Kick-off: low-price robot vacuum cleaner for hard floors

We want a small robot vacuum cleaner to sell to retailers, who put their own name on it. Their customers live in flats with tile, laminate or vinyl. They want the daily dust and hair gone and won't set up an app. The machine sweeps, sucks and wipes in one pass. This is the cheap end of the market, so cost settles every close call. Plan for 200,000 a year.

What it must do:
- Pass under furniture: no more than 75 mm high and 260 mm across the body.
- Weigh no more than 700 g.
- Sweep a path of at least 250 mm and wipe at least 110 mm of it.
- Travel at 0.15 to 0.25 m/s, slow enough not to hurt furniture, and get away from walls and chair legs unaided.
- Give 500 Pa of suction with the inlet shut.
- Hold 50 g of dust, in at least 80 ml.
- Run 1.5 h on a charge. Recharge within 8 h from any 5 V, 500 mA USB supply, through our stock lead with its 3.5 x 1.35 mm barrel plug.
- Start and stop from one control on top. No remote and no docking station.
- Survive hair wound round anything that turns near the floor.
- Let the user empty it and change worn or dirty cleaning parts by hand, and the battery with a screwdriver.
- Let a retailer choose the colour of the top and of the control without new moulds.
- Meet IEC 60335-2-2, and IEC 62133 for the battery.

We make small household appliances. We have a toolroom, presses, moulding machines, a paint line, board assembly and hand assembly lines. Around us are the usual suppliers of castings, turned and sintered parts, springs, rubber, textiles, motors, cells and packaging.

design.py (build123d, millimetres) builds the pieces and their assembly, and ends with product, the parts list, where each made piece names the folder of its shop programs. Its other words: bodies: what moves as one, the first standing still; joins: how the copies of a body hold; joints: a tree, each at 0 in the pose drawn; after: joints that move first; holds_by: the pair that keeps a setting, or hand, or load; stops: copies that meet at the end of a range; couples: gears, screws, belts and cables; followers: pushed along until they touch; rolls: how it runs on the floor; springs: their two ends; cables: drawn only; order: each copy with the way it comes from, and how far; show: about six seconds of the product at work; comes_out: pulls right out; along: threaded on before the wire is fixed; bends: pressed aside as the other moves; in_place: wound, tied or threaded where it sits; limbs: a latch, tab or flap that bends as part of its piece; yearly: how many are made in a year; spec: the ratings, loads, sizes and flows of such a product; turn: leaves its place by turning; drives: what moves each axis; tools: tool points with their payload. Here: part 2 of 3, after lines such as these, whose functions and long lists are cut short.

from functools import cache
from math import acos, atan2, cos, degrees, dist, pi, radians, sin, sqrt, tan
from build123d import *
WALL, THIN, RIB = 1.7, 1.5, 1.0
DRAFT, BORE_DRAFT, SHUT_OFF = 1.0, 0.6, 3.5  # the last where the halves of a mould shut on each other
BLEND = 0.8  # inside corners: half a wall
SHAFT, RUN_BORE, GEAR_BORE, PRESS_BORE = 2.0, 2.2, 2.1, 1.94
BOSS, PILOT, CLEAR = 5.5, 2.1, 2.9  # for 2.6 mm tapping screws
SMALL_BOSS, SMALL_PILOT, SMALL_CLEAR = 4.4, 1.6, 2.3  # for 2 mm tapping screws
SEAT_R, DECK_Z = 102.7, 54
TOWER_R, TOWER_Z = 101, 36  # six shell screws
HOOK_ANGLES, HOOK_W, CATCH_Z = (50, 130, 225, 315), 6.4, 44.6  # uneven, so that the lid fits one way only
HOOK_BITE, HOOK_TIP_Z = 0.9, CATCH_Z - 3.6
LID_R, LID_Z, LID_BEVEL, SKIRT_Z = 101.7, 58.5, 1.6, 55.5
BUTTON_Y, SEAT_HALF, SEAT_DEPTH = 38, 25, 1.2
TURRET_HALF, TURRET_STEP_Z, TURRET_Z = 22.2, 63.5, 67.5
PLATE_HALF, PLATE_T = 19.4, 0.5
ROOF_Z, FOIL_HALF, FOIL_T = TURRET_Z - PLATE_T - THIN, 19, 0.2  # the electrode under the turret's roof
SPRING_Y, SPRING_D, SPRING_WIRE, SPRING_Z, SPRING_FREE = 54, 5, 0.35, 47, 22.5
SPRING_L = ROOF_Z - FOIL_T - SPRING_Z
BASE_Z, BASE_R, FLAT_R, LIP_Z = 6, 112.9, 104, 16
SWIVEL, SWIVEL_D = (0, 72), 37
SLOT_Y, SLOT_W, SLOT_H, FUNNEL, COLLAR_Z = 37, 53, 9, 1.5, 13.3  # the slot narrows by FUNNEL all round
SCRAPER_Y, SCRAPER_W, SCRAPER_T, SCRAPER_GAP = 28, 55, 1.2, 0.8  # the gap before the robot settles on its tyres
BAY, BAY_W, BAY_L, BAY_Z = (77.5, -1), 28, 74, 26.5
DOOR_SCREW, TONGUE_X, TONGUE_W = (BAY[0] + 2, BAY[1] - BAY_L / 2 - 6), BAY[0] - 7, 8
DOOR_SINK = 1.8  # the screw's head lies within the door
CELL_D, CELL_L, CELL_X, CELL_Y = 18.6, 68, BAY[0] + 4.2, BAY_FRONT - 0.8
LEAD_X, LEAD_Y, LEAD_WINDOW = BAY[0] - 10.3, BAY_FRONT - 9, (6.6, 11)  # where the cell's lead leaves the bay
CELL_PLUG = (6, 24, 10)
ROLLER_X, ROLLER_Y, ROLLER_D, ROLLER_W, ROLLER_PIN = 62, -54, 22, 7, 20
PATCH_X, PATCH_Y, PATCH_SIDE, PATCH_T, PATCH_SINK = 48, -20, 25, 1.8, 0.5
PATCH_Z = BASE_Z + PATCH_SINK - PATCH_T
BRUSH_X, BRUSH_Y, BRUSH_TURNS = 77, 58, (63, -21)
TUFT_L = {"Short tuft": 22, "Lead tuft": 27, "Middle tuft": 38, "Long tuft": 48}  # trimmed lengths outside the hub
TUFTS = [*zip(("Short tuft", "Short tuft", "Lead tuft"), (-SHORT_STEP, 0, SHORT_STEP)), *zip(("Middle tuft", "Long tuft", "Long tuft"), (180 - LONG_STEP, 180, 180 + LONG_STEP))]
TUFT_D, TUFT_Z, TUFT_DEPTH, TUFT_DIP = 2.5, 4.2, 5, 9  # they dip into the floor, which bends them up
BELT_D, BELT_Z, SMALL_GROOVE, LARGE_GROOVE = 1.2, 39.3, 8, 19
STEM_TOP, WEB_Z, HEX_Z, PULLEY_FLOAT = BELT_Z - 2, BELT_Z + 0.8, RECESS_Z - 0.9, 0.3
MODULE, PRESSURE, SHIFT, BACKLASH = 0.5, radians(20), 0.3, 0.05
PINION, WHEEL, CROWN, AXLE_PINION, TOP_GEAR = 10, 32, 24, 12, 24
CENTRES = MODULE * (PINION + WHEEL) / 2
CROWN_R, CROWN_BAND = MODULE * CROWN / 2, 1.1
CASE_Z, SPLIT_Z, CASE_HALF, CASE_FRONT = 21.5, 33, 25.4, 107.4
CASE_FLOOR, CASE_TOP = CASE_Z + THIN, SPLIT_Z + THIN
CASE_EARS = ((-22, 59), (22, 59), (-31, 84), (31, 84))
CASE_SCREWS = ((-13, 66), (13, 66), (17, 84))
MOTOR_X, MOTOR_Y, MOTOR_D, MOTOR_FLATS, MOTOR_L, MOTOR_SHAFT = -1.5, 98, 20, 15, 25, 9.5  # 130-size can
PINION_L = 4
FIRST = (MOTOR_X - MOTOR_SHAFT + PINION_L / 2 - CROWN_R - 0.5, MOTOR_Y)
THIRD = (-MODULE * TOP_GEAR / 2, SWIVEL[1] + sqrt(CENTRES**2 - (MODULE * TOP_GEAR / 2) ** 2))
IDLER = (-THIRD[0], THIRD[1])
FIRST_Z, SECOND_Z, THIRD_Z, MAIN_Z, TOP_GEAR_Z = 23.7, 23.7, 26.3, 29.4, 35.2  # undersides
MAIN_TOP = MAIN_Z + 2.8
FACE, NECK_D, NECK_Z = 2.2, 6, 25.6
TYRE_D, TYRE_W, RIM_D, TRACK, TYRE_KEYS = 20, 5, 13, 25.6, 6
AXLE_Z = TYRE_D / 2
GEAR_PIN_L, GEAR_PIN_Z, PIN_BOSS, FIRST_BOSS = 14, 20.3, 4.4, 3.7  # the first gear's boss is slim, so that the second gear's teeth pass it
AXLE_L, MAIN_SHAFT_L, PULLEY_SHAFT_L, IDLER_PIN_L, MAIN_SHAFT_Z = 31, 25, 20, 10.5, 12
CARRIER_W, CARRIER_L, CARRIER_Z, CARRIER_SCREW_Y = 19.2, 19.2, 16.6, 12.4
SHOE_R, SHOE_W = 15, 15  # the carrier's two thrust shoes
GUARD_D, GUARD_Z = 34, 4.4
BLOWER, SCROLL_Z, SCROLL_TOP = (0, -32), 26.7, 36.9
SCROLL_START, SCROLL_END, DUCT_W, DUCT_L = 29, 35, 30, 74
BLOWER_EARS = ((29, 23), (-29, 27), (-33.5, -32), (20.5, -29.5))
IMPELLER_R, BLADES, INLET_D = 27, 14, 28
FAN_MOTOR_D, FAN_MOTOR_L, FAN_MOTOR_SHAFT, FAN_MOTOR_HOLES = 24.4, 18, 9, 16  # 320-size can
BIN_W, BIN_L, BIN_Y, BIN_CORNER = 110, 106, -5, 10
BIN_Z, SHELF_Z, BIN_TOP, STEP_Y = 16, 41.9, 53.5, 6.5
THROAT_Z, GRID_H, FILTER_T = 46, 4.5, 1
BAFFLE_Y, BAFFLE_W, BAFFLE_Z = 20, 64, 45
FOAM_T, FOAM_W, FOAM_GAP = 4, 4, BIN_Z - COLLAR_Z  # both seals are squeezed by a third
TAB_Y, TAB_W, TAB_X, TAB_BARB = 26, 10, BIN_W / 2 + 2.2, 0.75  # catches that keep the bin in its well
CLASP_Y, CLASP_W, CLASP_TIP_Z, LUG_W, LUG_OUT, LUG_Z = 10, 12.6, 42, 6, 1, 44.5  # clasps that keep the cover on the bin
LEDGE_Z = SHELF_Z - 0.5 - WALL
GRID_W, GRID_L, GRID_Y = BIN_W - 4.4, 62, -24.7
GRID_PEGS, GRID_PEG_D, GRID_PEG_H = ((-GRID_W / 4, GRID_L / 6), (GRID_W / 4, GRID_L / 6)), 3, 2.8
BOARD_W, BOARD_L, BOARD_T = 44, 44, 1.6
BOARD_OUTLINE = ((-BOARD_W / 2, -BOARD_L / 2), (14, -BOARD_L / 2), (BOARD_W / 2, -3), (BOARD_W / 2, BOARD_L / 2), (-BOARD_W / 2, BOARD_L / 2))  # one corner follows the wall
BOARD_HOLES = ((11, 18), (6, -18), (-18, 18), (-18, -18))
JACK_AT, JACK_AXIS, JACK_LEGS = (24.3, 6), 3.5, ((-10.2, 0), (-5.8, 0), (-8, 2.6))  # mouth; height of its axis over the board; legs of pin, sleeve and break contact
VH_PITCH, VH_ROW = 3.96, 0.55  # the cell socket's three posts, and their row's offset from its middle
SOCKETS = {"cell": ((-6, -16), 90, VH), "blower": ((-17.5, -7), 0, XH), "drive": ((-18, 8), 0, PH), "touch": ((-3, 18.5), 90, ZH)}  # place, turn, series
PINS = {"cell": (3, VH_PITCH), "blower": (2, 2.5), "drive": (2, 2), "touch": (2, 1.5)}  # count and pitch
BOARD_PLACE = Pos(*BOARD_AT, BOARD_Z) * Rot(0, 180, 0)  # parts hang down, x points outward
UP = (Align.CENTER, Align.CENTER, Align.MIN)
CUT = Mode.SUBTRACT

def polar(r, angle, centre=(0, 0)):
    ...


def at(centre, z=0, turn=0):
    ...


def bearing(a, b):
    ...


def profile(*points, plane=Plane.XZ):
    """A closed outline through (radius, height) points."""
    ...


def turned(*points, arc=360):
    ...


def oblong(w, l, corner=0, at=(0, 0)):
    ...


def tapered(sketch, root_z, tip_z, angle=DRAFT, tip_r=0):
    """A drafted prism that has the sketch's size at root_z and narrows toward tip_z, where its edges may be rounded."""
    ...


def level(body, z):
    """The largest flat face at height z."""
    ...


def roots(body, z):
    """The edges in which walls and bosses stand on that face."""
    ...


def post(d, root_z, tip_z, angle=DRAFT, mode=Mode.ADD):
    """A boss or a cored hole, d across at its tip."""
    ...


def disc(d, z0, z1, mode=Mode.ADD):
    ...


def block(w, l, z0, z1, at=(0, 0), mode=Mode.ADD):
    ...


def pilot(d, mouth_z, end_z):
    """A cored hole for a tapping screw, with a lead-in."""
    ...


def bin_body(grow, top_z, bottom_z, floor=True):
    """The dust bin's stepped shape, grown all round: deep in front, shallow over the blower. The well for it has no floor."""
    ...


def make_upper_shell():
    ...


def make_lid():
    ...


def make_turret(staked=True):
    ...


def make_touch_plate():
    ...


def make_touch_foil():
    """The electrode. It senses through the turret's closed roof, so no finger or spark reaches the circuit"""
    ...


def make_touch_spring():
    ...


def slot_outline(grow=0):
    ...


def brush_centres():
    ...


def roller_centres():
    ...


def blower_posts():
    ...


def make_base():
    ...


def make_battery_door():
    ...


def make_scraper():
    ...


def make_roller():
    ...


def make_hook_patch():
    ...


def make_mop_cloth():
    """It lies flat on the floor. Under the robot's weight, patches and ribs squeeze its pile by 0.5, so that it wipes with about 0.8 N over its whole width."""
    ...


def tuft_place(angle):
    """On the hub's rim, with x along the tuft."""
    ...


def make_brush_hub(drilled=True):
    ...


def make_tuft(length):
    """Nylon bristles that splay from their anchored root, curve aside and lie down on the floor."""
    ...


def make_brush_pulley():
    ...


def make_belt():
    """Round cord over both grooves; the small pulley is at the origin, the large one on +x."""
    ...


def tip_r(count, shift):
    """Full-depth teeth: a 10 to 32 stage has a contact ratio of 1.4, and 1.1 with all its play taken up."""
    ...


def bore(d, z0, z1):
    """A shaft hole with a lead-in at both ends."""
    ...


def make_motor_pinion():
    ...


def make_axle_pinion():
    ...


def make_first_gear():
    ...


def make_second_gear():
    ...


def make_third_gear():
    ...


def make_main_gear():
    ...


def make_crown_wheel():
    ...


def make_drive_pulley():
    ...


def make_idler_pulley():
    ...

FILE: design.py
def pin_section(length, head=False):
    r = SHAFT / 2
    end = [(r, length), (2, length), (2, length + 0.7), (1.7, length + 1), (0, length + 1)] if head else [(r, length - 0.2), (r - 0.2, length), (0, length)]
    return [(0, 0), (r - 0.2, 0), (r, 0.2), *end]


def make_pin(length, head=False):
    with BuildPart() as pin:
        revolve(profile(*pin_section(length, head)), axis=Axis.Z)
    return pin.part


def make_axle():
    return make_pin(AXLE_L)


def make_main_shaft():
    return make_pin(MAIN_SHAFT_L)


def make_pulley_shaft():
    return make_pin(PULLEY_SHAFT_L)


def make_idler_pin():
    return make_pin(IDLER_PIN_L, head=True)


# the second gear stands one centre distance from both its neighbours
SECOND = polar(CENTRES, bearing(THIRD, FIRST) + degrees(acos(dist(THIRD, FIRST) / 2 / CENTRES)), THIRD)


# ======== Gearbox and swivel


def case_outline(inset=0):
    r = SWIVEL_D / 2 + THIN
    with BuildSketch() as sketch:
        with BuildLine():
            right, left = polar(r, -25, SWIVEL), polar(r, 205, SWIVEL)
            ThreePointArc(left, polar(r, 270, SWIVEL), right)
            knee_y = right[1] + (CASE_HALF - right[0]) / tan(radians(25))
            Polyline(right, (CASE_HALF, knee_y), (CASE_HALF, CASE_FRONT), (-CASE_HALF, CASE_FRONT), (-CASE_HALF, knee_y), left)
        make_face()
        fillet(sketch.vertices().group_by(Axis.Y)[-1], 2.6)
        if inset:
            offset(amount=-inset, kind=Kind.INTERSECTION)
    return sketch.sketch


def motor_seats():
    """Cuts the seats of the motor's two bosses."""
    with Locations(Plane.YZ.offset(MOTOR_X)):
        with Locations((MOTOR_Y, SPLIT_Z)):
            disc(6.1, -2, 0, CUT)
            disc(10.1, MOTOR_L, MOTOR_L + 3, CUT)


def make_gear_case():
    back_y = MOTOR_Y - MOTOR_FLATS / 2
    with BuildPart() as case:
        add(tapered(case_outline(), CASE_Z, SPLIT_Z, BORE_DRAFT))
        with BuildSketch(Plane.XY.offset(CASE_Z)):
            for x, y in CASE_EARS:
                with Locations(Pos(x, y) * Rot(0, 0, bearing((x, y), (0, y + 8 * (y < SWIVEL[1]))))):
                    with Locations((4, 0)):
                        SlotCenterToCenter(8, 7)
        extrude(amount=THIN)
        add(tapered(case_outline(THIN), SPLIT_Z, CASE_FLOOR, BORE_DRAFT, BLEND), mode=CUT)
        with Locations(SWIVEL):
            post(NECK_D + 3, CASE_FLOOR, NECK_Z)
        with Locations(CASE_SCREWS):
            post(SMALL_BOSS, CASE_FLOOR, SPLIT_Z)
        add(tapered(oblong(15, 1.4, at=(MOTOR_X + 15, back_y - 0.75)), CASE_FLOOR, SPLIT_Z - 2.2, BORE_DRAFT))  # the motor's flat lies on this rib
        fillet(roots(case, CASE_FLOOR), BLEND - 0.2)
        block(MOTOR_L + 0.2, 8, CASE_FLOOR, CASE_FLOOR + BLEND, (MOTOR_X + MOTOR_L / 2, MOTOR_Y), CUT)  # room for the rim of the motor's can
        with Locations(CASE_EARS):
            disc(CLEAR, CASE_Z, CASE_FLOOR, CUT)

        # cradle of the motor
        add(tapered(oblong(1.6, CASE_FRONT - back_y - 0.8, at=(MOTOR_X - 0.85, (CASE_FRONT + back_y - 0.8) / 2)), CASE_FLOOR, SPLIT_Z, BORE_DRAFT))
        motor_seats()

        # bosses of the gears, the swivel and the cover's screws
        for centre, d in ((FIRST, FIRST_BOSS), (SECOND, PIN_BOSS)):
            with Locations(centre):
                post(d, CASE_FLOOR, FIRST_Z - 0.1)
        with Locations(FIRST, SECOND):  # the pins are pressed home in blind seats
            post(PIN_BOSS, CASE_Z, GEAR_PIN_Z - 1)
            pilot(PRESS_BORE, FIRST_Z - 0.1, FIRST_Z - 1)
            disc(PRESS_BORE, GEAR_PIN_Z, FIRST_Z - 1, CUT)
        # the pulley shaft's boss is open toward the second gear, whose teeth pass it by 0.5
        with BuildPart():
            with Locations(THIRD):
                post(4.2, CASE_FLOOR, THIRD_Z - 0.1, BORE_DRAFT)
            with Locations(SECOND):
                post(2 * tip_r(WHEEL, -SHIFT) + 1, THIRD_Z, CASE_FLOOR, BORE_DRAFT, CUT)
            add(at(THIRD, turn=bearing(THIRD, SECOND)) * tapered(oblong(3, 1.4, at=(1.5, 0)), THIRD_Z, CASE_FLOOR + 0.3, BORE_DRAFT), mode=CUT)
        with Locations(THIRD):
            pilot(GEAR_BORE + 0.1, THIRD_Z - 0.1, CASE_Z)
        with Locations(SWIVEL):
            post(NECK_D + 0.2, CASE_Z, NECK_Z, BORE_DRAFT, CUT)
        # a C-shaped wall under the main gear carries the swivel when the robot is lifted
        seat = turned((NECK_D / 2 + 0.3, NECK_Z), (NECK_D / 2 + 1.5, NECK_Z), (NECK_D / 2 + 1.43, MAIN_Z - 0.2), (NECK_D / 2 + 0.37, MAIN_Z - 0.2))
        third_gear_room = tapered(oblong(2 * tip_r(WHEEL, -SHIFT) + 1.4, CENTRES, at=(CENTRES, 0)), MAIN_Z, NECK_Z)
        add(at(SWIVEL, turn=bearing(SWIVEL, THIRD)) * (seat - third_gear_room))
        with Locations(CASE_SCREWS):
            pilot(SMALL_PILOT, SPLIT_Z, CASE_FLOOR)
    return case.part


def motor_hump(grow, root_z):
    """The cover's rise over the motor and its pinion."""
    with BuildPart() as hump:
        add(tapered(oblong(MOTOR_L + 0.5 + 2 * grow, MOTOR_FLATS + 0.5 + 2 * grow, at=(MOTOR_X + MOTOR_L / 2, MOTOR_Y)), root_z, SPLIT_Z + MOTOR_D / 2 + 0.05 + grow, BORE_DRAFT))
        fillet(hump.edges().filter_by(Axis.X).group_by(Axis.Z)[-1], 2 * BLEND + grow)
        fillet([edge for edge in hump.edges() if abs(edge.center().X - MOTOR_X - MOTOR_L / 2) > 1 and edge.center().Z > root_z + 1], 0.2 + grow)
        add(tapered(oblong(9 + 2 * grow, 7.6 + 2 * grow, 1 + grow, (MOTOR_X - 6.15, MOTOR_Y)), root_z, SPLIT_Z + 3.7 + grow, BORE_DRAFT, BLEND + grow))
    return hump.part


def make_gear_cover():
    with BuildPart() as cover:
        add(tapered(case_outline(0.1), SPLIT_Z, CASE_TOP))
        with BuildSketch(Plane.XY.offset(SPLIT_Z)):  # locating lip
            add(case_outline(THIN + 0.15))
            add(case_outline(THIN + 1.15), mode=CUT)
            with Locations((0, SWIVEL[1] - 30)):
                Rectangle(80, 72, mode=Mode.INTERSECT)
        extrude(amount=-1.5)
        add(motor_hump(THIN - 0.1, CASE_TOP - 0.5))
        add(motor_hump(0, SPLIT_Z), mode=CUT)
        motor_seats()
        for centre, bottom_z in ((FIRST, SPLIT_Z - 1), (SECOND, THIRD_Z + FACE + 0.2)):
            with Locations(centre):
                post(4, SPLIT_Z, bottom_z)
                post(4, CASE_TOP, GEAR_PIN_Z + GEAR_PIN_L + 1)
                pilot(GEAR_BORE, bottom_z, bottom_z + 1)
                disc(GEAR_BORE, bottom_z, GEAR_PIN_Z + GEAR_PIN_L + 0.15, CUT)
        with Locations(SWIVEL):
            post(5, CASE_TOP, MAIN_SHAFT_Z + MAIN_SHAFT_L)
            disc(4.4, MAIN_TOP + 0.25, SPLIT_Z)  # thrust face for the main gear
            bore(GEAR_BORE, MAIN_TOP + 0.25, MAIN_SHAFT_Z + MAIN_SHAFT_L)
        with Locations(THIRD):
            disc(4.4, CASE_TOP, TOP_GEAR_Z - 0.2)
            bore(GEAR_BORE, SPLIT_Z, TOP_GEAR_Z - 0.2)
        with Locations(IDLER):
            disc(4.4, CASE_TOP, TOP_GEAR_Z - 0.1)
            disc(3.9, SPLIT_Z - 2, SPLIT_Z)
            bore(PRESS_BORE, SPLIT_Z - 2, TOP_GEAR_Z - 0.1)
        with Locations(CASE_SCREWS):
            disc(SMALL_CLEAR, SPLIT_Z, CASE_TOP, CUT)
    return cover.part


def axle_seat():
    with Locations((0, 0, AXLE_Z)):
        Cylinder(RUN_BORE / 2, CARRIER_W + 2, rotation=(0, 90, 0), mode=CUT)


def make_carrier():
    roof_z = CARRIER_Z + THIN
    with BuildPart() as carrier:
        add(tapered(oblong(CARRIER_W, CARRIER_L, 3), AXLE_Z, roof_z))
        with GridLocations(1, 2 * CARRIER_SCREW_Y, 1, 2):
            post(SMALL_BOSS, AXLE_Z, roof_z - 1)
        add(tapered(oblong(1.6, 2 * CARRIER_SCREW_Y), AXLE_Z, roof_z - 1.5))
        add(tapered(oblong(CARRIER_W - 2.8, CARRIER_L - 2.8, 1.6), AXLE_Z, CARRIER_Z), mode=CUT)
        with GridLocations(1, 2 * CARRIER_SCREW_Y, 1, 2):
            pilot(SMALL_PILOT, AXLE_Z, roof_z - 2.2)
        # two shoes, ahead of the axle and behind it, bear the robot: they keep the carrier upright and brake its swing
        ring = turned((SHOE_R - 0.85, AXLE_Z), (SHOE_R + 0.85, AXLE_Z), (SHOE_R + 0.6, CASE_Z), (SHOE_R - 0.6, CASE_Z))
        add(ring & tapered(oblong(SHOE_W, 3 * SHOE_R), AXLE_Z, CASE_Z))
        post(NECK_D + 0.05, roof_z, NECK_Z + 0.05, BORE_DRAFT)
        bore(GEAR_BORE, CARRIER_Z, NECK_Z + 0.05)
        axle_seat()
    return carrier.part


def make_carrier_cover():
    floor_z, seat_z = GUARD_Z + THIN, AXLE_Z - THIN
    with BuildPart() as cover:
        with BuildSketch(Plane.XY.offset(GUARD_Z)):
            Circle(GUARD_D / 2)
            with GridLocations(CARRIER_W + 10, 1, 2, 1):
                RectangleRounded(10, TYRE_D + 0.6, 1, mode=CUT)
        extrude(amount=THIN)
        add(tapered(oblong(CARRIER_W - 0.1, CARRIER_L, 3), floor_z, AXLE_Z))
        with GridLocations(1, 2 * CARRIER_SCREW_Y, 1, 2):
            post(6.8, floor_z, AXLE_Z)
            post(4.2, GUARD_Z, seat_z, mode=CUT)
            disc(SMALL_CLEAR, seat_z, AXLE_Z, CUT)
        add(tapered(oblong(CARRIER_W - 2.8, CARRIER_L - 2.8, 1.6), AXLE_Z, floor_z), mode=CUT)
        axle_seat()
    return cover.part


def make_wheel():
    """Its inner side is on -z."""
    r, half = RIM_D / 2, TYRE_W / 2
    with BuildPart() as wheel:
        add(turned((0, -half - 0.4), (2.4, -half - 0.4), (2.4, -half - 0.2), (r + 0.8, -half - 0.2), (r + 0.8, -half + 0.7), (r, -half + 0.7), (r, half - 1.4), (r - 0.3, half), (r - 1.4, half),
                   (r - 1.5, -half + 1.3), (2.5, -half + 1.3), (2.4, half), (0, half)))
        with PolarLocations(r, TYRE_KEYS):  # ribs that key the tyre
            block(1.4, 1.2, -half + 0.7, half - 1.4)
        bore(PRESS_BORE, -half - 0.4, half)
    return wheel.part


def make_tyre():
    r, half = 0.97 * RIM_D / 2, TYRE_W / 2  # stretched 3 % on the rim
    with BuildPart() as tyre:
        with BuildSketch(Plane.XZ) as section:
            Polygon((r, half), (r, -half + 0.7), (r + 1, -half + 0.7), (r + 1, -half), (TYRE_D / 2, -half), (TYRE_D / 2, half), align=None)
            fillet(section.vertices().group_by(Axis.X)[-1], 1.8)
        revolve(axis=Axis.Z)
        with PolarLocations(RIM_D / 2, TYRE_KEYS):
            block(1.4, 1.2, -half, half - 1.4, mode=CUT)
    return tyre.part


# ======== Blower


def scroll_outline(grow=0, length=DUCT_L):
    """The volute widens anticlockwise from its tongue and runs out in a straight duct."""
    first, last = -92, 196
    spiral = [polar(SCROLL_START + (SCROLL_END - SCROLL_START) * k / 6, first + (last - first) * k / 6) for k in range(7)]
    with BuildSketch() as sketch:
        with BuildLine():
            arc = ThreePointArc(*spiral[:3])
            for end in spiral[4::2]:
                arc = TangentArc(arc @ 1, end, tangent=arc % 1)
            mouth_y = -DUCT_L - 6
            left = arc @ 1 + (arc % 1) * (mouth_y - (arc @ 1).Y) / (arc % 1).Y
            Polyline(spiral[-1], (left.X, mouth_y), (left.X + DUCT_W, mouth_y), spiral[0])
        make_face()
        fillet(sketch.vertices().sort_by_distance((*spiral[0], 0))[0], 2.4)
        if grow:
            offset(amount=grow, kind=Kind.INTERSECTION)
        with Locations((0, -length)):
            Rectangle(100, 150, align=(Align.CENTER, Align.MIN), mode=Mode.INTERSECT)
    return sketch.sketch


def blower_ears():
    with BuildSketch() as sketch:
        for x, y in BLOWER_EARS:
            with Locations(Pos(x, y) * Rot(0, 0, bearing((x, y), (0, -20 * (x < 0 and y < 0))))):
                with Locations((3.5, 0)):
                    SlotCenterToCenter(7, 7)
    return sketch.sketch


def make_scroll_floor():
    top = SCROLL_Z + THIN
    with BuildPart() as floor:
        with BuildSketch(Plane.XY.offset(SCROLL_Z)):
            add(scroll_outline(THIN))
            add(blower_ears())
        extrude(amount=THIN)
        with BuildSketch(Plane.XY.offset(top)):  # sealing lip inside the cover's wall
            add(scroll_outline(-0.15, DUCT_L - 1))
            add(scroll_outline(-1.15, DUCT_L + 2), mode=CUT)
        extrude(amount=1)
        add(turned((FAN_MOTOR_D / 2 + 0.15, SCROLL_Z), (FAN_MOTOR_D / 2 + 0.2, SCROLL_Z - 2.3), (FAN_MOTOR_D / 2 + 0.6, SCROLL_Z - 2.8), (FAN_MOTOR_D / 2 + 1.4, SCROLL_Z - 2.8), (FAN_MOTOR_D / 2 + 1.5, SCROLL_Z)))
        disc(6.6, SCROLL_Z, top, CUT)
        with GridLocations(FAN_MOTOR_HOLES, 1, 2, 1):
            disc(SMALL_CLEAR, SCROLL_Z, top, CUT)
        with Locations(BLOWER_EARS):
            disc(CLEAR, SCROLL_Z, top, CUT)
    return floor.part


def duct_end():
    """All that lies ahead of the duct's leaning mouth."""
    return tapered(oblong(2 * DUCT_L, 2 * DUCT_L), SCROLL_Z + THIN, SCROLL_TOP + 2 * THIN, SHUT_OFF)


def scroll_room():
    return tapered(scroll_outline(0, DUCT_L + 2), SCROLL_Z + THIN, SCROLL_TOP, tip_r=BLEND) & duct_end()


def make_scroll_cover():
    foot, top = SCROLL_Z + THIN, SCROLL_TOP + THIN
    with BuildPart() as cover:
        add(tapered(scroll_outline(THIN), foot, top))
        fillet(level(cover, top).edges().sort_by(Axis.Y)[1:], BLEND + THIN)
        add(duct_end(), mode=Mode.INTERSECT)
        extrude(Pos(0, 0, foot) * blower_ears(), amount=THIN, dir=(0, 0, 1))
        add(scroll_room(), mode=CUT)
        with BuildSketch(Plane.XY.offset(SCROLL_TOP)):  # inlet grille
            Circle(INLET_D / 2)
            Circle(4, mode=CUT)
            with PolarLocations(0, 3, 0, 180):
                Rectangle(INLET_D + 2, 1.2, mode=CUT)
        extrude(amount=THIN, mode=CUT)
        with Locations(BLOWER_EARS):
            disc(CLEAR, foot, foot + THIN, CUT)
    return cover.part


def make_impeller():
    low, top = SCROLL_Z + THIN + 0.8, SCROLL_TOP - 0.7
    with BuildPart() as impeller:
        add(turned((0, low), (2.7, low), (2.8, low + 1.8), (10.5, low + 1.5), (15, low), (IMPELLER_R, low), (IMPELLER_R, low + 1.2), (15.2, low + 1.2), (10.7, low + 2.7), (3.6, low + 3),
                   (2.7, low + 4), (2.6, top), (0, top)))
        with BuildSketch(mode=Mode.PRIVATE) as blade:  # curved backward
            with BuildLine(mode=Mode.PRIVATE) as spine:
                ThreePointArc(polar(14, 0), polar(20, -19), polar(IMPELLER_R - 0.8, -38))
            SlotArc(spine.line.edge(), 1.2)
        with PolarLocations(0, BLADES):
            add(tapered(blade.sketch, low + 1, top))
        bore(PRESS_BORE, low, top)
        post(PRESS_BORE, top, low + 3.2, BORE_DRAFT, CUT)
    return impeller.part


def make_inlet_seal():
    with BuildPart() as seal:
        disc(INLET_D + 1 + 2 * FOAM_W, 0, FOAM_T)
        disc(INLET_D + 1, 0, FOAM_T, CUT)
    return seal.part


# ======== Dust bin


def throat_bore():
    return tapered(slot_outline(-FUNNEL), BIN_Z, THROAT_Z, BORE_DRAFT)


def make_bin():
    floor_z, shelf_z = BIN_Z + THIN, SHELF_Z + THIN
    with BuildPart() as dust_bin:
        add(bin_body(0, BIN_TOP, BIN_Z))
        add(tapered(oblong(BIN_W + 2 * LUG_OUT, LUG_W, at=(0, CLASP_Y)), BIN_TOP, LUG_Z))  # lugs for the cover's clasps
        with BuildPart(mode=CUT):
            add(bin_body(-THIN, BIN_TOP + 1, floor_z))
            # a dam that locates the filter grid
            add(tapered(oblong(BIN_W + 2, 1.2, at=(0, STEP_Y + 0.75)), shelf_z - 1, shelf_z + 3), mode=CUT)
        # the throat is narrow, to keep the air fast, and high, so that 100 ml of dust lie below its lip
        add(tapered(slot_outline(THIN - FUNNEL), floor_z, THROAT_Z, BORE_DRAFT))
        fillet(roots(dust_bin, floor_z), BLEND)
        add(throat_bore(), mode=CUT)
        with Locations([(x, GRID_Y + y, shelf_z) for x, y in GRID_PEGS]):  # the filter grid is pressed on two pegs
            r = GRID_PEG_D / 2
            add(turned((0, 0), (r, 0), (r, GRID_PEG_H - 0.4), (r - 0.3, GRID_PEG_H), (0, GRID_PEG_H)))
        with Locations(BLOWER):
            land_z = SCROLL_TOP + THIN + FOAM_GAP
            post(INLET_D + 2 + 2 * FOAM_W, SHELF_Z, land_z, 20)  # land for the inlet seal
            disc(INLET_D, land_z, shelf_z, CUT)
    return dust_bin.part


def clasp_eyes():
    """The openings of the cover's clasps, in which the bin's lugs lie."""
    with BuildPart() as eyes:
        with GridLocations(BIN_W + 3, 1, 2, 1):
            add(tapered(oblong(4.4, LUG_W + 1.8, at=(0, CLASP_Y)), BIN_TOP + THIN, LUG_Z - 0.1, SHUT_OFF))
    return eyes.part


def cover_arms(section, width, y):
    """A springy arm on each side of the bin's cover."""
    with BuildPart() as arm:
        extrude(profile(*section), amount=width, both=True)
        add(tapered(oblong(4 * TAB_X, width), BIN_TOP + THIN, LEDGE_Z - 3, SHUT_OFF), mode=Mode.INTERSECT)
    return [at((0, y), turn=turn) * arm.part for turn in (0, 180)]


def make_bin_cover():
    filter_z, top, edge = SHELF_Z + THIN + GRID_H + FILTER_T, BIN_TOP + THIN, BIN_W / 2
    inside = lambda inset: oblong(BIN_W - 2 * inset, BIN_L - 2 * inset, BIN_CORNER - inset, (0, BIN_Y))
    with BuildPart() as cover:
        add(tapered(inside(0), BIN_TOP, top))
        add(tapered(inside(THIN + 0.2), BIN_TOP, BIN_TOP - 2.8, 2))
        add(tapered(inside(THIN + 1.3), BIN_TOP - 2.8, BIN_TOP, tip_r=BLEND), mode=CUT)
        add(tapered(oblong(BAFFLE_W, 1.3, at=(0, BAFFLE_Y)), BIN_TOP, BAFFLE_Z))  # a baffle turns the dust down, away from the filter
        with Locations((0, GRID_Y)):  # pegs that press the filter on its grid
            with GridLocations(GRID_W / 2, GRID_L - 12, 2, 2):
                post(2.2, BIN_TOP, filter_z - 0.3)
        fillet(roots(cover, BIN_TOP), BLEND - 0.2)

        # two tabs latch it in the well against the seals; pinched, they let go and serve as its handle
        tip_z, barb_x = LEDGE_Z - 2.2, TAB_X + TAB_BARB
        add(cover_arms([(edge - 1, BIN_TOP), (edge - 1, top), (TAB_X - 0.2, top), (TAB_X, LEDGE_Z), (barb_x, LEDGE_Z), (barb_x, LEDGE_Z - 0.5), (TAB_X - 0.2, tip_z),
                        (TAB_X - 1, tip_z), (TAB_X - 1.25, BIN_TOP)], TAB_W, TAB_Y))

        # two clasps click 0.6 deep under the bin's lugs and carry it; a thumb lifts one off with 3 N
        add(cover_arms([(edge - 1, BIN_TOP), (edge - 1, top), (edge + 1.25, top), (edge + 1.45, CLASP_TIP_Z), (edge + 0.95, CLASP_TIP_Z), (edge + 0.26, LUG_Z - 0.9), (edge + 0.15, BIN_TOP)], CLASP_W, CLASP_Y))
        add(clasp_eyes(), mode=CUT)
    return cover.part


def grid_outline(inset=0):
    with BuildSketch() as sketch:
        Rectangle(GRID_W - 2 * inset, GRID_L - 2 * inset)
        fillet(sketch.vertices().group_by(Axis.Y)[0], BIN_CORNER - 2 - inset)
        fillet(sketch.vertices().group_by(Axis.Y)[-1], 2.5 - inset)
    return sketch.sketch


def make_filter_grid():
    with BuildPart() as grid:
        add(tapered(grid_outline(), GRID_H, 0))
        add(tapered(grid_outline(1.3), 0, GRID_H), mode=CUT)
        with BuildSketch(Plane.XY.offset(GRID_H)):
            with GridLocations(GRID_W / 4, 1, 3, 1):
                Rectangle(1.3, GRID_L - 1.5)
            with GridLocations(1, GRID_L / 3, 1, 2):
                Rectangle(GRID_W - 1.5, 1.3)
        extrude(amount=-1.5)
        with Locations(GRID_PEGS):
            post(GRID_PEG_D + 2.2, GRID_H, 0)
            pilot(GRID_PEG_D - 0.04, 0, GRID_PEG_H + 0.2)
    return grid.part


def make_filter():
    with BuildPart() as sheet:
        extrude(grid_outline(), amount=FILTER_T)
    return sheet.part


def make_throat_seal():
    with BuildPart() as seal:
        extrude(slot_outline(FOAM_W - FUNNEL) - slot_outline(-FUNNEL), amount=FOAM_T)
    return seal.part


# ======== Board and bought parts


def make_board():
    with BuildPart() as board:
        extrude(profile(*BOARD_OUTLINE, plane=Plane.XY), amount=BOARD_T)
        with Locations([(JACK_AT[0] + x, JACK_AT[1] + y) for x, y in JACK_LEGS]):
            disc(1.6, 0, BOARD_T, CUT)
        with Locations(Pos(SOCKETS["cell"][0]) * Pos(0, VH_ROW)):
            with GridLocations(VH_PITCH, 1, 3, 1):
                disc(1.7, 0, BOARD_T, CUT)
        with Locations(BOARD_HOLES):
            disc(2.2, 0, BOARD_T, CUT)
    return board.part


def make_drive_motor():
    """130-size can: 20 across, 15 over the flats, shaft toward +z."""
    with BuildPart() as can:
        disc(MOTOR_D, -MOTOR_L, 0)
        block(MOTOR_D, MOTOR_FLATS, -MOTOR_L, 0, mode=Mode.INTERSECT)
        disc(6, 0, 1.6)
        disc(10, -MOTOR_L - 2, -MOTOR_L)
        with GridLocations(1, 6, 1, 2):  # solder tags
            block(1.6, 0.4, -MOTOR_L - 4.5, -MOTOR_L - 2)
        disc(SHAFT + 0.06, -MOTOR_L + 1, 1.6, CUT)
    return can.part


def make_drive_rotor():
    with BuildPart() as rotor:
        disc(SHAFT, -MOTOR_L + 1.1, MOTOR_SHAFT)
    return rotor.part


def make_blower_motor():
    """320-size can with two M2 holes in its face."""
    with BuildPart() as can:
        disc(FAN_MOTOR_D, -FAN_MOTOR_L, 0)
        disc(6.4, 0, 1.6)
        with GridLocations(1, 6, 1, 2):  # solder tags
            block(3.5, 1.6, -FAN_MOTOR_L + 1.3, -FAN_MOTOR_L + 1.7, (-FAN_MOTOR_D / 2 - 0.8, 0))
        with GridLocations(FAN_MOTOR_HOLES, 1, 2, 1):
            disc(2, -3.5, 0, CUT)
        disc(SHAFT + 0.06, -FAN_MOTOR_L + 1, 1.6, CUT)
    return can.part


def make_blower_rotor():
    with BuildPart() as rotor:
        disc(SHAFT, -FAN_MOTOR_L + 1.1, FAN_MOTOR_SHAFT)
    return rotor.part


def make_cell():
    with BuildPart() as cell:
        disc(CELL_D, 0, CELL_L)
        chamfer(cell.edges().filter_by(GeomType.CIRCLE), 0.5)
    return cell.part


def make_cell_plug():
    with BuildPart() as plug:
        Box(*CELL_PLUG, align=UP)
    return plug.part


def make_charge_socket():
    """For a 3.5 x 1.35 barrel plug; its mouth is at the origin and faces +x."""
    with BuildPart() as socket:
        block(11.5, 6, 0, JACK_AXIS + 3, (-5.75, 0))
        with Locations(JACK_LEGS):
            block(1.2, 0.4, -BOARD_T - 1, 0)
        with Locations(Plane.YZ):
            with Locations((0, JACK_AXIS)):
                disc(3.9, -9, 0, CUT)
                disc(1.3, -9, -1)
    return socket.part


def make_socket(lead):
    w, l, height, mated = SOCKETS[lead][2]
    with BuildPart() as socket:
        block(w, l, 0, height)
        block(w - 1, l - 1, 1.4, height, mode=CUT)
        block(1, 1.4, 2.5, height, (w / 2 - 0.25, 0), CUT)
    return socket.part


def make_plug(lead):
    w, l, height, mated = SOCKETS[lead][2]
    with BuildPart() as plug:
        block(w - 0.94, l - 1, 1.4, height + 0.1)
        block(0.5, 1.2, 2.6, height + 0.1, (w / 2 - 0.25, 0))
        block(w, l - 0.1, height + 0.1, mated)
    return plug.part


def make_screw(d, length, head_d, head_h, point=0.8):
    """Pan head with a cross recess; the head bears on z = 0."""
    with BuildPart() as screw:
        add(turned((0, -length), (d / 2 - d * point / 2, -length), (d / 2, -length + point * d), (d / 2, 0), (head_d / 2, 0), (head_d / 2, 0.55 * head_h), (head_d / 3, head_h), (0, head_h)))
        with PolarLocations(0, 2, 0, 180):
            block(0.55 * head_d, 0.5, 0.4 * head_h, head_h, mode=CUT)
    return screw.part


# ======== Assembly


def meshed(driver, turn, count, follower, follower_count):
    """The angle at which a gear's teeth fall between its driver's."""
    line = bearing(driver, follower)
    return line + 180 + (180 - (turn - line) * count) / follower_count


SECOND_TURN = meshed(FIRST, 0, PINION, SECOND, WHEEL)
THIRD_TURN = meshed(SECOND, SECOND_TURN, PINION, THIRD, WHEEL)
MAIN_TURN = meshed(THIRD, THIRD_TURN, PINION, SWIVEL, WHEEL)
FLIP = Rot(180, 0, 0)
MOTOR_PLACE = Pos(MOTOR_X, MOTOR_Y, SPLIT_Z) * Rot(0, -90, 0)
AXLE_PLACE = Pos(*SWIVEL, AXLE_Z) * Rot(0, -90, 0)  # z runs to the left
BRUSH_PLACES = [at(centre, turn=turn) for centre, turn in zip(brush_centres(), BRUSH_TURNS)]
TUFT_PLACES = {kind: [place * tuft_place(a) for place in BRUSH_PLACES for name, a in TUFTS if name == kind] for kind in TUFT_L}
WHEEL_PLACES = [AXLE_PLACE * side * Pos(0, 0, TRACK / 2) for side in (FLIP, Rot())]
ROLLER_PLACES = [Pos(*centre, ROLLER_D / 2) * Rot(0, 90, 0) for centre in roller_centres()]
GRID_Z = SHELF_Z + THIN
SOCKET_PLACES = {lead: BOARD_PLACE * at(centre, BOARD_T, turn) for lead, (centre, turn, series) in SOCKETS.items()}

if __name__ == "__main__":
    screw, small_screw, motor_screw = make_screw(2.6, 10, 4.9, 2.1), make_screw(2, 6, 3.8, 1.6), make_screw(2, 4, 4, 1.6, 0.12)
    hub, brush_pulley, belt = make_brush_hub(), make_brush_pulley(), make_belt()
    short_tuft, lead_tuft, middle_tuft, long_tuft = map(make_tuft, TUFT_L.values())
    wheel, tyre, roller, patch = make_wheel(), make_tyre(), make_roller(), make_hook_patch()
    gear_pin, roller_pin = make_pin(GEAR_PIN_L), make_pin(ROLLER_PIN)
    assembly = Compound(children=[
        Location() * make_base(),  # Base-1
        Location() * make_upper_shell(),  # Upper shell-1
        Location() * make_lid(),  # Lid-1
        Pos(0, BUTTON_Y) * make_turret(),  # Turret-1
        Pos(0, BUTTON_Y, TURRET_Z - PLATE_T) * make_touch_plate(),  # Touch plate-1
        Pos(0, BUTTON_Y, ROOF_Z - FOIL_T) * make_touch_foil(),  # Touch foil-1
        Pos(0, SPRING_Y, SPRING_Z) * make_touch_spring(),  # Touch spring-1
        *[place * hub for place in BRUSH_PLACES],  # Brush hub
        *[place * short_tuft for place in TUFT_PLACES["Short tuft"]],  # Short tuft
        *[place * lead_tuft for place in TUFT_PLACES["Lead tuft"]],  # Lead tuft
        *[place * middle_tuft for place in TUFT_PLACES["Middle tuft"]],  # Middle tuft
        *[place * long_tuft for place in TUFT_PLACES["Long tuft"]],  # Long tuft
        *[place * brush_pulley for place in BRUSH_PLACES],  # Brush pulley
        *[at(small, BELT_Z, bearing(small, large)) * belt for small, large in zip((IDLER, THIRD), brush_centres())],  # Belt
        Location() * make_gear_case(),  # Gear case-1
        Location() * make_gear_cover(),  # Gear cover-1
        MOTOR_PLACE * make_drive_motor(),  # Drive motor-1
        MOTOR_PLACE * make_drive_rotor(),  # Drive rotor-1
        MOTOR_PLACE * Pos(0, 0, MOTOR_SHAFT - PINION_L) * make_motor_pinion(),  # Motor pinion-1
        *[at(centre, GEAR_PIN_Z) * gear_pin for centre in (FIRST, SECOND)],  # Gear pin
        at(FIRST) * make_first_gear(),  # First gear-1
        at(SECOND, SECOND_Z, SECOND_TURN) * make_second_gear(),  # Second gear-1
        at(THIRD, THIRD_Z, THIRD_TURN) * make_third_gear(),  # Third gear-1
        at(THIRD, CASE_Z) * make_pulley_shaft(),  # Pulley shaft-1
        at(THIRD) * make_drive_pulley(),  # Drive pulley-1
        at(IDLER, turn=meshed(THIRD, 0, TOP_GEAR, IDLER, TOP_GEAR)) * make_idler_pulley(),  # Idler pulley-1
        at(IDLER, SPLIT_Z - 2) * make_idler_pin(),  # Idler pin-1
        at(SWIVEL, turn=MAIN_TURN) * make_main_gear(),  # Main gear-1
        at(SWIVEL, MAIN_SHAFT_Z) * make_main_shaft(),  # Main shaft-1
        at(SWIVEL) * make_crown_wheel(),  # Crown wheel-1
        at(SWIVEL) * make_carrier(),  # Carrier-1
        at(SWIVEL) * make_carrier_cover(),  # Carrier cover-1
        AXLE_PLACE * Pos(0, 0, -AXLE_L / 2) * make_axle(),  # Axle-1
        AXLE_PLACE * Pos(0, 0, -CROWN_R - 1.8) * make_axle_pinion(),  # Axle pinion-1
        *[place * wheel for place in WHEEL_PLACES],  # Wheel
        *[place * tyre for place in WHEEL_PLACES],  # Tyre
        *[place * roller for place in ROLLER_PLACES],  # Roller
        *[place * Pos(0, 0, -ROLLER_PIN / 2) * roller_pin for place in ROLLER_PLACES],  # Roller pin
        Pos(0, SCRAPER_Y) * make_scraper(),  # Scraper-1

        at(BLOWER) * make_scroll_floor(),  # Scroll floor-1
        at(BLOWER) * make_scroll_cover(),  # Scroll cover-1
        at(BLOWER) * make_impeller(),  # Impeller-1
        at(BLOWER, SCROLL_Z) * make_blower_motor(),  # Blower motor-1
        at(BLOWER, SCROLL_Z) * make_blower_rotor(),  # Blower rotor-1
        at(BLOWER, SCROLL_TOP + THIN) * make_inlet_seal(),  # Inlet seal-1
        Location() * make_bin(),  # Bin-1
        Location() * make_bin_cover(),  # Bin cover-1
        Pos(0, GRID_Y, GRID_Z) * make_filter_grid(),  # Filter grid-1
        Pos(0, GRID_Y, GRID_Z + GRID_H) * make_filter(),  # Filter-1
        Pos(0, 0, BIN_Z - FOAM_T) * make_throat_seal(),  # Throat seal-1
        BOARD_PLACE * make_board(),  # Board-1
        BOARD_PLACE * Pos(*JACK_AT, BOARD_T) * make_charge_socket(),  # Charge socket-1
        SOCKET_PLACES["cell"] * make_socket("cell"),  # Supply socket-1
        SOCKET_PLACES["cell"] * make_plug("cell"),  # Supply plug-1
        SOCKET_PLACES["blower"] * make_socket("blower"),  # Blower socket-1
        SOCKET_PLACES["blower"] * make_plug("blower"),  # Blower plug-1
        SOCKET_PLACES["drive"] * make_socket("drive"),  # Wire socket-1
        SOCKET_PLACES["drive"] * make_plug("drive"),  # Wire plug-1
        SOCKET_PLACES["touch"] * make_socket("touch"),  # Touch socket-1
        SOCKET_PLACES["touch"] * make_plug("touch"),  # Touch plug-1
        Pos(CELL_X, CELL_Y, BASE_Z + THIN + CELL_D / 2) * Rot(90, 0, 0) * make_cell(),  # Cell-1
        Pos(LEAD_X, BAY[1], BASE_Z + THIN) * make_cell_plug(),  # Cell plug-1
        Location() * make_battery_door(),  # Battery door-1
        *[Pos(side * PATCH_X, PATCH_Y, PATCH_Z) * patch for side in (1, -1)],  # Hook patch
        Location() * make_mop_cloth(),  # Mop cloth-1
        *[at(polar(TOWER_R, 60 * k), TOWER_Z - WALL) * FLIP * screw for k in range(6)],  # Shell screw
        *[at(centre, CASE_FLOOR) * screw for centre in CASE_EARS],  # Gearbox screw
        *[at(centre, SCROLL_Z + 2 * THIN) * screw for centre in blower_posts()],  # Blower screw
        *[at(centre, CASE_TOP) * small_screw for centre in CASE_SCREWS],  # Cover screw
        *[Pos(0, SWIVEL[1] + side * CARRIER_SCREW_Y, AXLE_Z - THIN) * FLIP * small_screw for side in (1, -1)],  # Carrier screw
        *[BOARD_PLACE * Pos(x, y, BOARD_T) * small_screw for x, y in BOARD_HOLES],  # Board screw
        at(DOOR_SCREW, BASE_Z + DOOR_SINK) * FLIP * small_screw,  # Door screw-1
        *[Pos(side * FAN_MOTOR_HOLES / 2, BLOWER[1], SCROLL_Z + THIN) * motor_screw for side in (1, -1)],  # Motor screw
    ])


# ======== Product


def made(folder, material, finish, **more):
    return {"folder": folder, "material": material, "finish": finish, **more}


def bought(name, finish, grams, **more):
    return {"bought": name, "finish": finish, "grams": grams, **more}


def copies(name, count):
    return [f"{name}-{k + 1}" for k in range(count)]


def put(names, way=(0, 0, 1), travel=40):
    return {"put": [names] if isinstance(names, str) else names, "from": list(way), "travel": travel}


def hinge(name, point, axis=(0, 0, 1), on="frame"):
    return {"name": name, "type": "hinge", "on": on, "moves": name, "at": list(point), "axis": list(axis)}


def tufts_of(brush):
    """The copies on the right brush (1) or the left (2), with their places."""
    return {name: place for kind, places in TUFT_PLACES.items() for name, place in zip(copies(kind, len(places)), places) if (place.position.X > 0) == (brush == 1)}


def hook_limb(number, angle):
    """A snap hook of the lid, which bends inward about its root."""
    x, y = polar(LID_R - 0.7, angle)
    return {"name": f"hook {number}", "of": "Lid-1", "box": [[x - 5, y - 5, HOOK_TIP_Z - 0.4], [x + 5, y + 5, DECK_Z - 0.1]], "at": [x, y, DECK_Z], "axis": [*polar(1, angle + 90), 0], "range": [0, 5.5]}


def tab_limb(name, side):
    """A tab of the bin's cover, which a finger bends inward about its root."""
    x = side * (TAB_X - 0.6)
    return {"name": name, "of": "Bin cover-1", "box": [[x - 1.6, TAB_Y - TAB_W / 2 - 1, LEDGE_Z - 3], [x + 1.6, TAB_Y + TAB_W / 2 + 1, BIN_TOP - 0.1]], "at": [x, TAB_Y, BIN_TOP], "axis": [0, side, 0], "range": [0, TAB_PINCH]}


def wire(colour, d, *points):
    """A wire through points of the frame; at each bend it heads midway between the way in and the way out."""
    ways = [(Vector(points[min(k + 1, len(points) - 1)]) - Vector(p)).normalized() + (Vector(p) - Vector(points[max(k - 1, 0)])).normalized() if 0 < k < len(points) - 1
            else Vector(points[k + (k == 0)]) - Vector(points[k - (k > 0)]) for k, p in enumerate(points)]
    return {"d": d, "finish": f"{colour} plastic", "through": [["frame", list(p), list(way.normalized())] for p, way in zip(points, ways)]}


def into_plug(lead, pin):
    """The last stretch of the wire that goes to that pin of a plug."""
    (centre, turn, series), (count, pitch) = SOCKETS[lead], PINS[lead]
    place = polar(pitch * (pin - (count + 1) / 2), 90 - turn, centre)
    return [tuple((BOARD_PLACE * at(place, BOARD_T + series[-1] + height)).position) for height in (6, 0)]


def ribbon(colours, d, *points, spread=None, plug=None):
    """Wires side by side, level wherever they run level; they may start `spread` apart, on their terminals, and end in a plug, from pin 1 on."""
    sides = []
    for k in range(len(points)):
        way = (Vector(points[min(k + 1, len(points) - 1)]) - Vector(points[max(k - 1, 0)])).normalized()
        across = way.cross(Vector(0, 0, 1)) if abs(way.Z) < 0.6 or not k else sides[-1] - way * sides[-1].dot(way)
        sides.append(across.normalized() * (-1 if k and across.dot(sides[-1]) < 0 else 1))
    pitches = [spread or d + 0.1] + [d + 0.1] * (len(points) - 1)
    ends = [into_plug(plug, n + 1) if plug else [] for n in range(len(colours))]
    if plug and sides[-1].dot(Vector(ends[-1][0]) - Vector(ends[0][0])) < 0:
        sides = [-side for side in sides]
    return [wire(colour, d, *[tuple(Vector(p) + side * pitch * (n - (len(colours) - 1) / 2)) for p, side, pitch in zip(points, sides, pitches)], *ends[n]) for n, colour in enumerate(colours)]


CELL_LEAD, MOTOR_LEAD, TOUCH_WIRE = (("red", "black", "yellow"), 1.3), (("red", "black"), 1.1), ("white", 1.1)  # thin-walled 22, 24 and 26 AWG
CELL_PLUG_Z, TAB_PINCH = BASE_Z + THIN + CELL_PLUG[2] / 2, 4.5
CONNECTORS = ("Supply", "Blower", "Wire", "Touch")
WHITE, BLACK, NATURAL = "#f2f2f5 plastic", "black plastic", "#f0eee6 plastic"
ACETAL, PIN_STEEL = "acetal (POM)", "cold-heading steel C10C"
DRIVE_MOTOR = "130-size brushed DC motor 3.7 V 1.5 W 8000 rpm, knurled shaft"
BLOWER_MOTOR = "320-size brushed DC blower motor 3.7 V 2.9 W 11000 rpm, knurled shaft"
BELOW, LEFT, RIGHT = (0, 0, -1), (-1, 0, 0), (1, 0, 0)
TRAVEL_RATIO = CROWN / PINION * (WHEEL / PINION) ** 3 * AXLE_PINION / CROWN  # 39 to 1: 204 rpm and 0.21 m/s at the wheels
WHEEL_SPEED = 8000 * 6 / TRAVEL_RATIO  # degrees a second; the belts turn the brushes at 148 rpm

product = {
    "name": "Sweeping robot",
    "yearly": 200000,
    "pieces": {
        "Base": made("base", "ABS", WHITE),
        "Upper shell": made("upper_shell", "ABS", WHITE),
        "Lid": made("lid", "ABS", "#f7f7f9 plastic"),
        "Turret": made("turret", "ABS", "#38383c plastic", set=True),
        "Touch plate": made("touch_plate", "aluminium 1050-H14", "polished aluminium"),
        "Touch foil": made("touch_foil", "aluminium 1050-H14", "aluminium"),
        "Touch spring": made("touch_spring", "spring steel", "nickel"),
        "Brush hub": made("brush_hub", "PP", BLACK),
        **{name: bought(f"tuft of 0.2 mm nylon bristles, trimmed to {length} mm", BLACK, round(0.006 * (length + TUFT_DEPTH), 2), material="PA6", flexible=True) for name, length in TUFT_L.items()},
        "Brush pulley": made("brush_pulley", ACETAL, NATURAL),
        "Belt": bought("round belt 1.2 x 56 NBR", "black rubber", 0.25, material="rubber NBR"),  # stretched 9 %: it slips at 8 mN m, and a brush takes 1 to 2
        "Gear case": made("gear_case", ACETAL, BLACK),
        "Gear cover": made("gear_cover", ACETAL, BLACK),
        "Drive motor": bought(DRIVE_MOTOR, "zinc steel", 16),
        "Drive rotor": bought(DRIVE_MOTOR, "steel", 0.8),
        "Motor pinion": made("motor_pinion", ACETAL, NATURAL),
        "Gear pin": {"bought": f"ISO2338 2x{GEAR_PIN_L}"},
        "First gear": made("first_gear", "PA6", NATURAL),
        "Second gear": made("second_gear", ACETAL, NATURAL),
        "Third gear": made("third_gear", "PA6", NATURAL),
        "Pulley shaft": made("pulley_shaft", PIN_STEEL, "nickel"),
        "Drive pulley": made("drive_pulley", ACETAL, NATURAL),
        "Idler pulley": made("idler_pulley", "PA6", NATURAL),
        "Idler pin": made("idler_pin", PIN_STEEL, "nickel"),
        "Main gear": made("main_gear", ACETAL, NATURAL),
        "Main shaft": made("main_shaft", PIN_STEEL, "nickel"),
        "Crown wheel": made("crown_wheel", ACETAL, NATURAL),
        "Carrier": made("carrier", "PA6", BLACK),
        "Carrier cover": made("carrier_cover", "PA6", BLACK),
        "Axle": made("axle", PIN_STEEL, "nickel"),
        "Axle pinion": made("axle_pinion", "PA6", NATURAL),
        "Wheel": made("wheel", "PA6", "#a01c1c plastic"),
        "Tyre": made("tyre", "rubber NR", "black rubber"),
        "Roller": made("roller", "PP", BLACK),
        "Roller pin": {"bought": f"ISO2338 2x{ROLLER_PIN}"},
        "Scraper": made("scraper", "TPE", "black rubber"),
        "Scroll floor": made("scroll_floor", "ABS", BLACK),
        "Scroll cover": made("scroll_cover", "ABS", BLACK),
        "Impeller": made("impeller", "PP", "#d8dade plastic"),
        "Blower motor": bought(BLOWER_MOTOR, "zinc steel", 27, threads=[{"male": False, "d": 2, "pitch": 0.4, "from": [side * FAN_MOTOR_HOLES / 2, 0, 0], "to": [side * FAN_MOTOR_HOLES / 2, 0, -3.5]} for side in (1, -1)]),
        "Blower rotor": bought(BLOWER_MOTOR, "steel", 0.6),
        "Inlet seal": made("inlet_seal", "foam", "dark grey foam"),  # soft polyurethane: both seals together push with about 3 N
        "Bin": made("bin", "ABS", BLACK),
        "Bin cover": made("bin_cover", "ABS", BLACK),
        "Filter grid": made("filter_grid", "ABS", BLACK),
        "Filter": made("filter", "felt", "white felt"),
        "Throat seal": made("throat_seal", "foam", "dark grey foam"),
        "Board": made("board", "FR4", "green plastic"),
        "Charge socket": bought("DC barrel socket 3.5 x 1.35 with break contact, 5 V 1 A", BLACK, 0.7),
        "Supply socket": bought("JST B3P-VH socket 10 A", NATURAL, 0.9),
        "Supply plug": bought("JST VHR-3N plug 10 A", NATURAL, 0.9),
        "Blower socket": bought("JST B2B-XH-A socket 3 A", NATURAL, 0.25),
        "Blower plug": bought("JST XHP-2 plug 3 A", NATURAL, 0.25),
        "Wire socket": bought("JST B2B-PH-K socket 2 A", NATURAL, 0.15),  # for the drive motor
        "Wire plug": bought("JST PHR-2 plug 2 A", NATURAL, 0.15),
        "Touch socket": bought("JST B2B-ZR socket 1 A", NATURAL, 0.1),
        "Touch plug": bought("JST ZHR-2 plug 1 A", NATURAL, 0.1),
        "Cell": bought("Li-ion cell 18650 3.7 V 2000 mAh with 4 A protection board and 10k thermistor", "#2050b0 plastic", 46),
        "Cell plug": bought("three-pin in-line plug and socket, 3 mm pitch, 5 A", "red plastic", 1.6),
        "Battery door": made("battery_door", "ABS", BLACK),
        "Hook patch": made("hook_patch", "fabric", "white fabric"),
        "Mop cloth": made("mop_cloth", "felt", "#9fd4e0 felt"),
        **{name: {"bought": "TAPPING 2.6x10"} for name in ("Shell screw", "Gearbox screw", "Blower screw")},
        **{name: {"bought": "TAPPING 2x6"} for name in ("Cover screw", "Carrier screw", "Board screw", "Door screw")},
        "Motor screw": {"bought": "ISO7045 M2x4"},
    },
    "bodies": {
        "frame": ["Base-1"],
        "swivel": ["Carrier-1", "Carrier cover-1", *copies("Carrier screw", 2)],
        "drive axle": ["Axle-1", "Axle pinion-1", *copies("Wheel", 2), *copies("Tyre", 2)],
        "main shaft": ["Main shaft-1", "Main gear-1", "Crown wheel-1"],
        "pulley shaft": ["Pulley shaft-1", "Third gear-1", "Drive pulley-1"],
        "idler": ["Idler pulley-1"],
        "second gear": ["Second gear-1"],
        "first gear": ["First gear-1"],
        "drive rotor": ["Drive rotor-1", "Motor pinion-1"],
        "right brush": ["Brush pulley-1", "Brush hub-1", *tufts_of(1)],
        "left brush": ["Brush pulley-2", "Brush hub-2", *tufts_of(2)],
        "right roller": ["Roller-1"],
        "left roller": ["Roller-2"],
        "impeller": ["Blower rotor-1", "Impeller-1"],
        "lid": ["Lid-1", "Turret-1", "Touch plate-1", "Touch foil-1"],
        "bin": ["Bin-1", "Bin cover-1", "Filter grid-1", "Filter-1", "Throat seal-1"],
    },
    "joins": [
        ["Lid-1", "Upper shell-1", "snap"], ["Turret-1", "Lid-1", "stake"], ["Touch plate-1", "Turret-1", "glue"], ["Touch foil-1", "Turret-1", "glue"], ["Touch spring-1", "Upper shell-1", "glue"],
        ["Motor pinion-1", "Drive rotor-1", "press"], ["Impeller-1", "Blower rotor-1", "press"],
        *[[pin, "Gear case-1", "press"] for pin in copies("Gear pin", 2)],
        ["Idler pin-1", "Gear cover-1", "press"], ["Third gear-1", "Pulley shaft-1", "press"], ["Drive pulley-1", "Pulley shaft-1", "press"],
        ["Main gear-1", "Main shaft-1", "press"], ["Crown wheel-1", "Main shaft-1", "press"], ["Axle pinion-1", "Axle-1", "press"],
        *[join for k in (1, 2) for join in (
            [f"Wheel-{k}", "Axle-1", "press"], [f"Tyre-{k}", f"Wheel-{k}", "press"], [f"Roller pin-{k}", "Base-1", "snap"],
            [f"Brush hub-{k}", f"Brush pulley-{k}", "snap"], *[[name, f"Brush hub-{k}", "press"] for name in tufts_of(k)],
            [f"Hook patch-{k}", "Base-1", "glue"], ["Mop cloth-1", f"Hook patch-{k}", "linked"])],
        ["Inlet seal-1", "Scroll cover-1", "glue"], ["Throat seal-1", "Bin-1", "glue"], ["Filter-1", "Filter grid-1", "glue"],
        ["Bin cover-1", "Bin-1", "snap"], ["Filter grid-1", "Bin-1", "press"], ["Scraper-1", "Base-1", "snap"],
        ["Charge socket-1", "Board-1", "solder"],
        *[join for name in CONNECTORS for join in ([f"{name} socket-1", "Board-1", "solder"], [f"{name} plug-1", f"{name} socket-1", "press"])],
    ],
    "joints": [
        hinge("swivel", (*SWIVEL, CASE_Z)),
        hinge("drive axle", (*SWIVEL, AXLE_Z), LEFT, on="swivel"),
        hinge("main shaft", (*SWIVEL, MAIN_Z)),
        hinge("pulley shaft", (*THIRD, THIRD_Z)),
        hinge("idler", (*IDLER, TOP_GEAR_Z)),
        hinge("second gear", (*SECOND, SECOND_Z)),
        hinge("first gear", (*FIRST, FIRST_Z)),
        hinge("drive rotor", (MOTOR_X, MOTOR_Y, SPLIT_Z), LEFT),
        hinge("right brush", (BRUSH_X, BRUSH_Y, STEM_TOP)),
        hinge("left brush", (-BRUSH_X, BRUSH_Y, STEM_TOP)),
        hinge("right roller", (ROLLER_X, ROLLER_Y, ROLLER_D / 2), LEFT),
        hinge("left roller", (-ROLLER_X, ROLLER_Y, ROLLER_D / 2), LEFT),
        hinge("impeller", (*BLOWER, SCROLL_Z)),
        {"name": "lid", "type": "slide", "on": "frame", "moves": "lid", "at": [0, 0, LID_Z], "axis": [0, 0, 1], "range": [0, 70], "comes_out": True, "holds_by": ["Lid-1", "Upper shell-1"]},
        # seated, the bin is held by its two tabs; once they are pinched, by the hand
        {"name": "bin", "type": "slide", "on": "frame", "moves": "bin", "at": [0, BIN_Y, BIN_TOP], "axis": [0, 0, 1], "range": [0, 45], "comes_out": True, "holds_by": "hand",
         "after": {"lid": 70, "right tab": TAB_PINCH, "left tab": TAB_PINCH}},
    ],
    "bends": [[name, "Scraper-1"] for name in copies("Long tuft", 4)],  # their tips flick past the scraper's ends, which comb the dirt off beside the slot
    "stops": [{"joint": "lid", "at": 0, "between": ["Lid-1", "Upper shell-1"]}],
    "limbs": [*(hook_limb(k + 1, angle) for k, angle in enumerate(HOOK_ANGLES)), tab_limb("right tab", 1), tab_limb("left tab", -1)],
    "followers": [{"joint": f"hook {k + 1}", "between": [f"hook {k + 1}", "Upper shell-1"], "toward": -1} for k in range(len(HOOK_ANGLES))],
    # Steering: the crown wheel's torque acts on the carrier too, 20 mN m for each newton of pull. The shoes' friction (8 mN m) and the grip
    # that the tyres have left keep the heading up to 1 N; rolling with the mop takes 0.7 N. At a wall the carrier swings round until the wheels roll again.
    "couples": [
        {"follows": "main shaft", "drive": "drive axle", "ratio": AXLE_PINION / CROWN, "between": ["Crown wheel-1", "Axle pinion-1"]},
        {"follows": "pulley shaft", "drive": "main shaft", "ratio": -WHEEL / PINION, "between": ["Third gear-1", "Main gear-1"]},
        {"follows": "second gear", "drive": "pulley shaft", "ratio": -WHEEL / PINION, "between": ["Second gear-1", "Third gear-1"]},
        {"follows": "first gear", "drive": "second gear", "ratio": -WHEEL / PINION, "between": ["First gear-1", "Second gear-1"]},
        {"follows": "drive rotor", "drive": "first gear", "ratio": -CROWN / PINION, "between": ["Motor pinion-1", "First gear-1"]},
        {"follows": "idler", "drive": "pulley shaft", "ratio": -1, "between": ["Idler pulley-1", "Drive pulley-1"]},
        {"follows": "right brush", "drive": "idler", "between": ["Brush pulley-1", "Idler pulley-1"], "belt": "Belt-1"},
        {"follows": "left brush", "drive": "pulley shaft", "between": ["Brush pulley-2", "Drive pulley-1"], "belt": "Belt-2"},
    ],
    "drives": [
        {"joint": "drive axle", "by": ["Drive motor-1", "Drive rotor-1"], "rated": 0.01, "peak": 0.05, "speed": round(WHEEL_SPEED)},
        {"joint": "impeller", "by": ["Blower motor-1", "Blower rotor-1"], "rated": 0.0015, "peak": 0.006, "speed": 66000},
    ],
    "tools": [{"on": "Bin-1", "at": [0, 20, BIN_Z + 10], "payload_kg": 0.05}],  # a full bin
    "rolls": {"along": [0, 1, 0], "wheels": [["drive axle", "Tyre-1"], ["right roller", "Roller-1"], ["left roller", "Roller-2"]], "driven_by": "drive axle"},
    # The spring is glued into the deck and only presses on the foil: it stays behind when the lid comes off
    "springs": [{"copy": "Touch spring-1", "from": ["frame", [0, SPRING_Y, SPRING_Z]], "to": ["lid", [0, SPRING_Y, SPRING_Z + SPRING_L]]}],
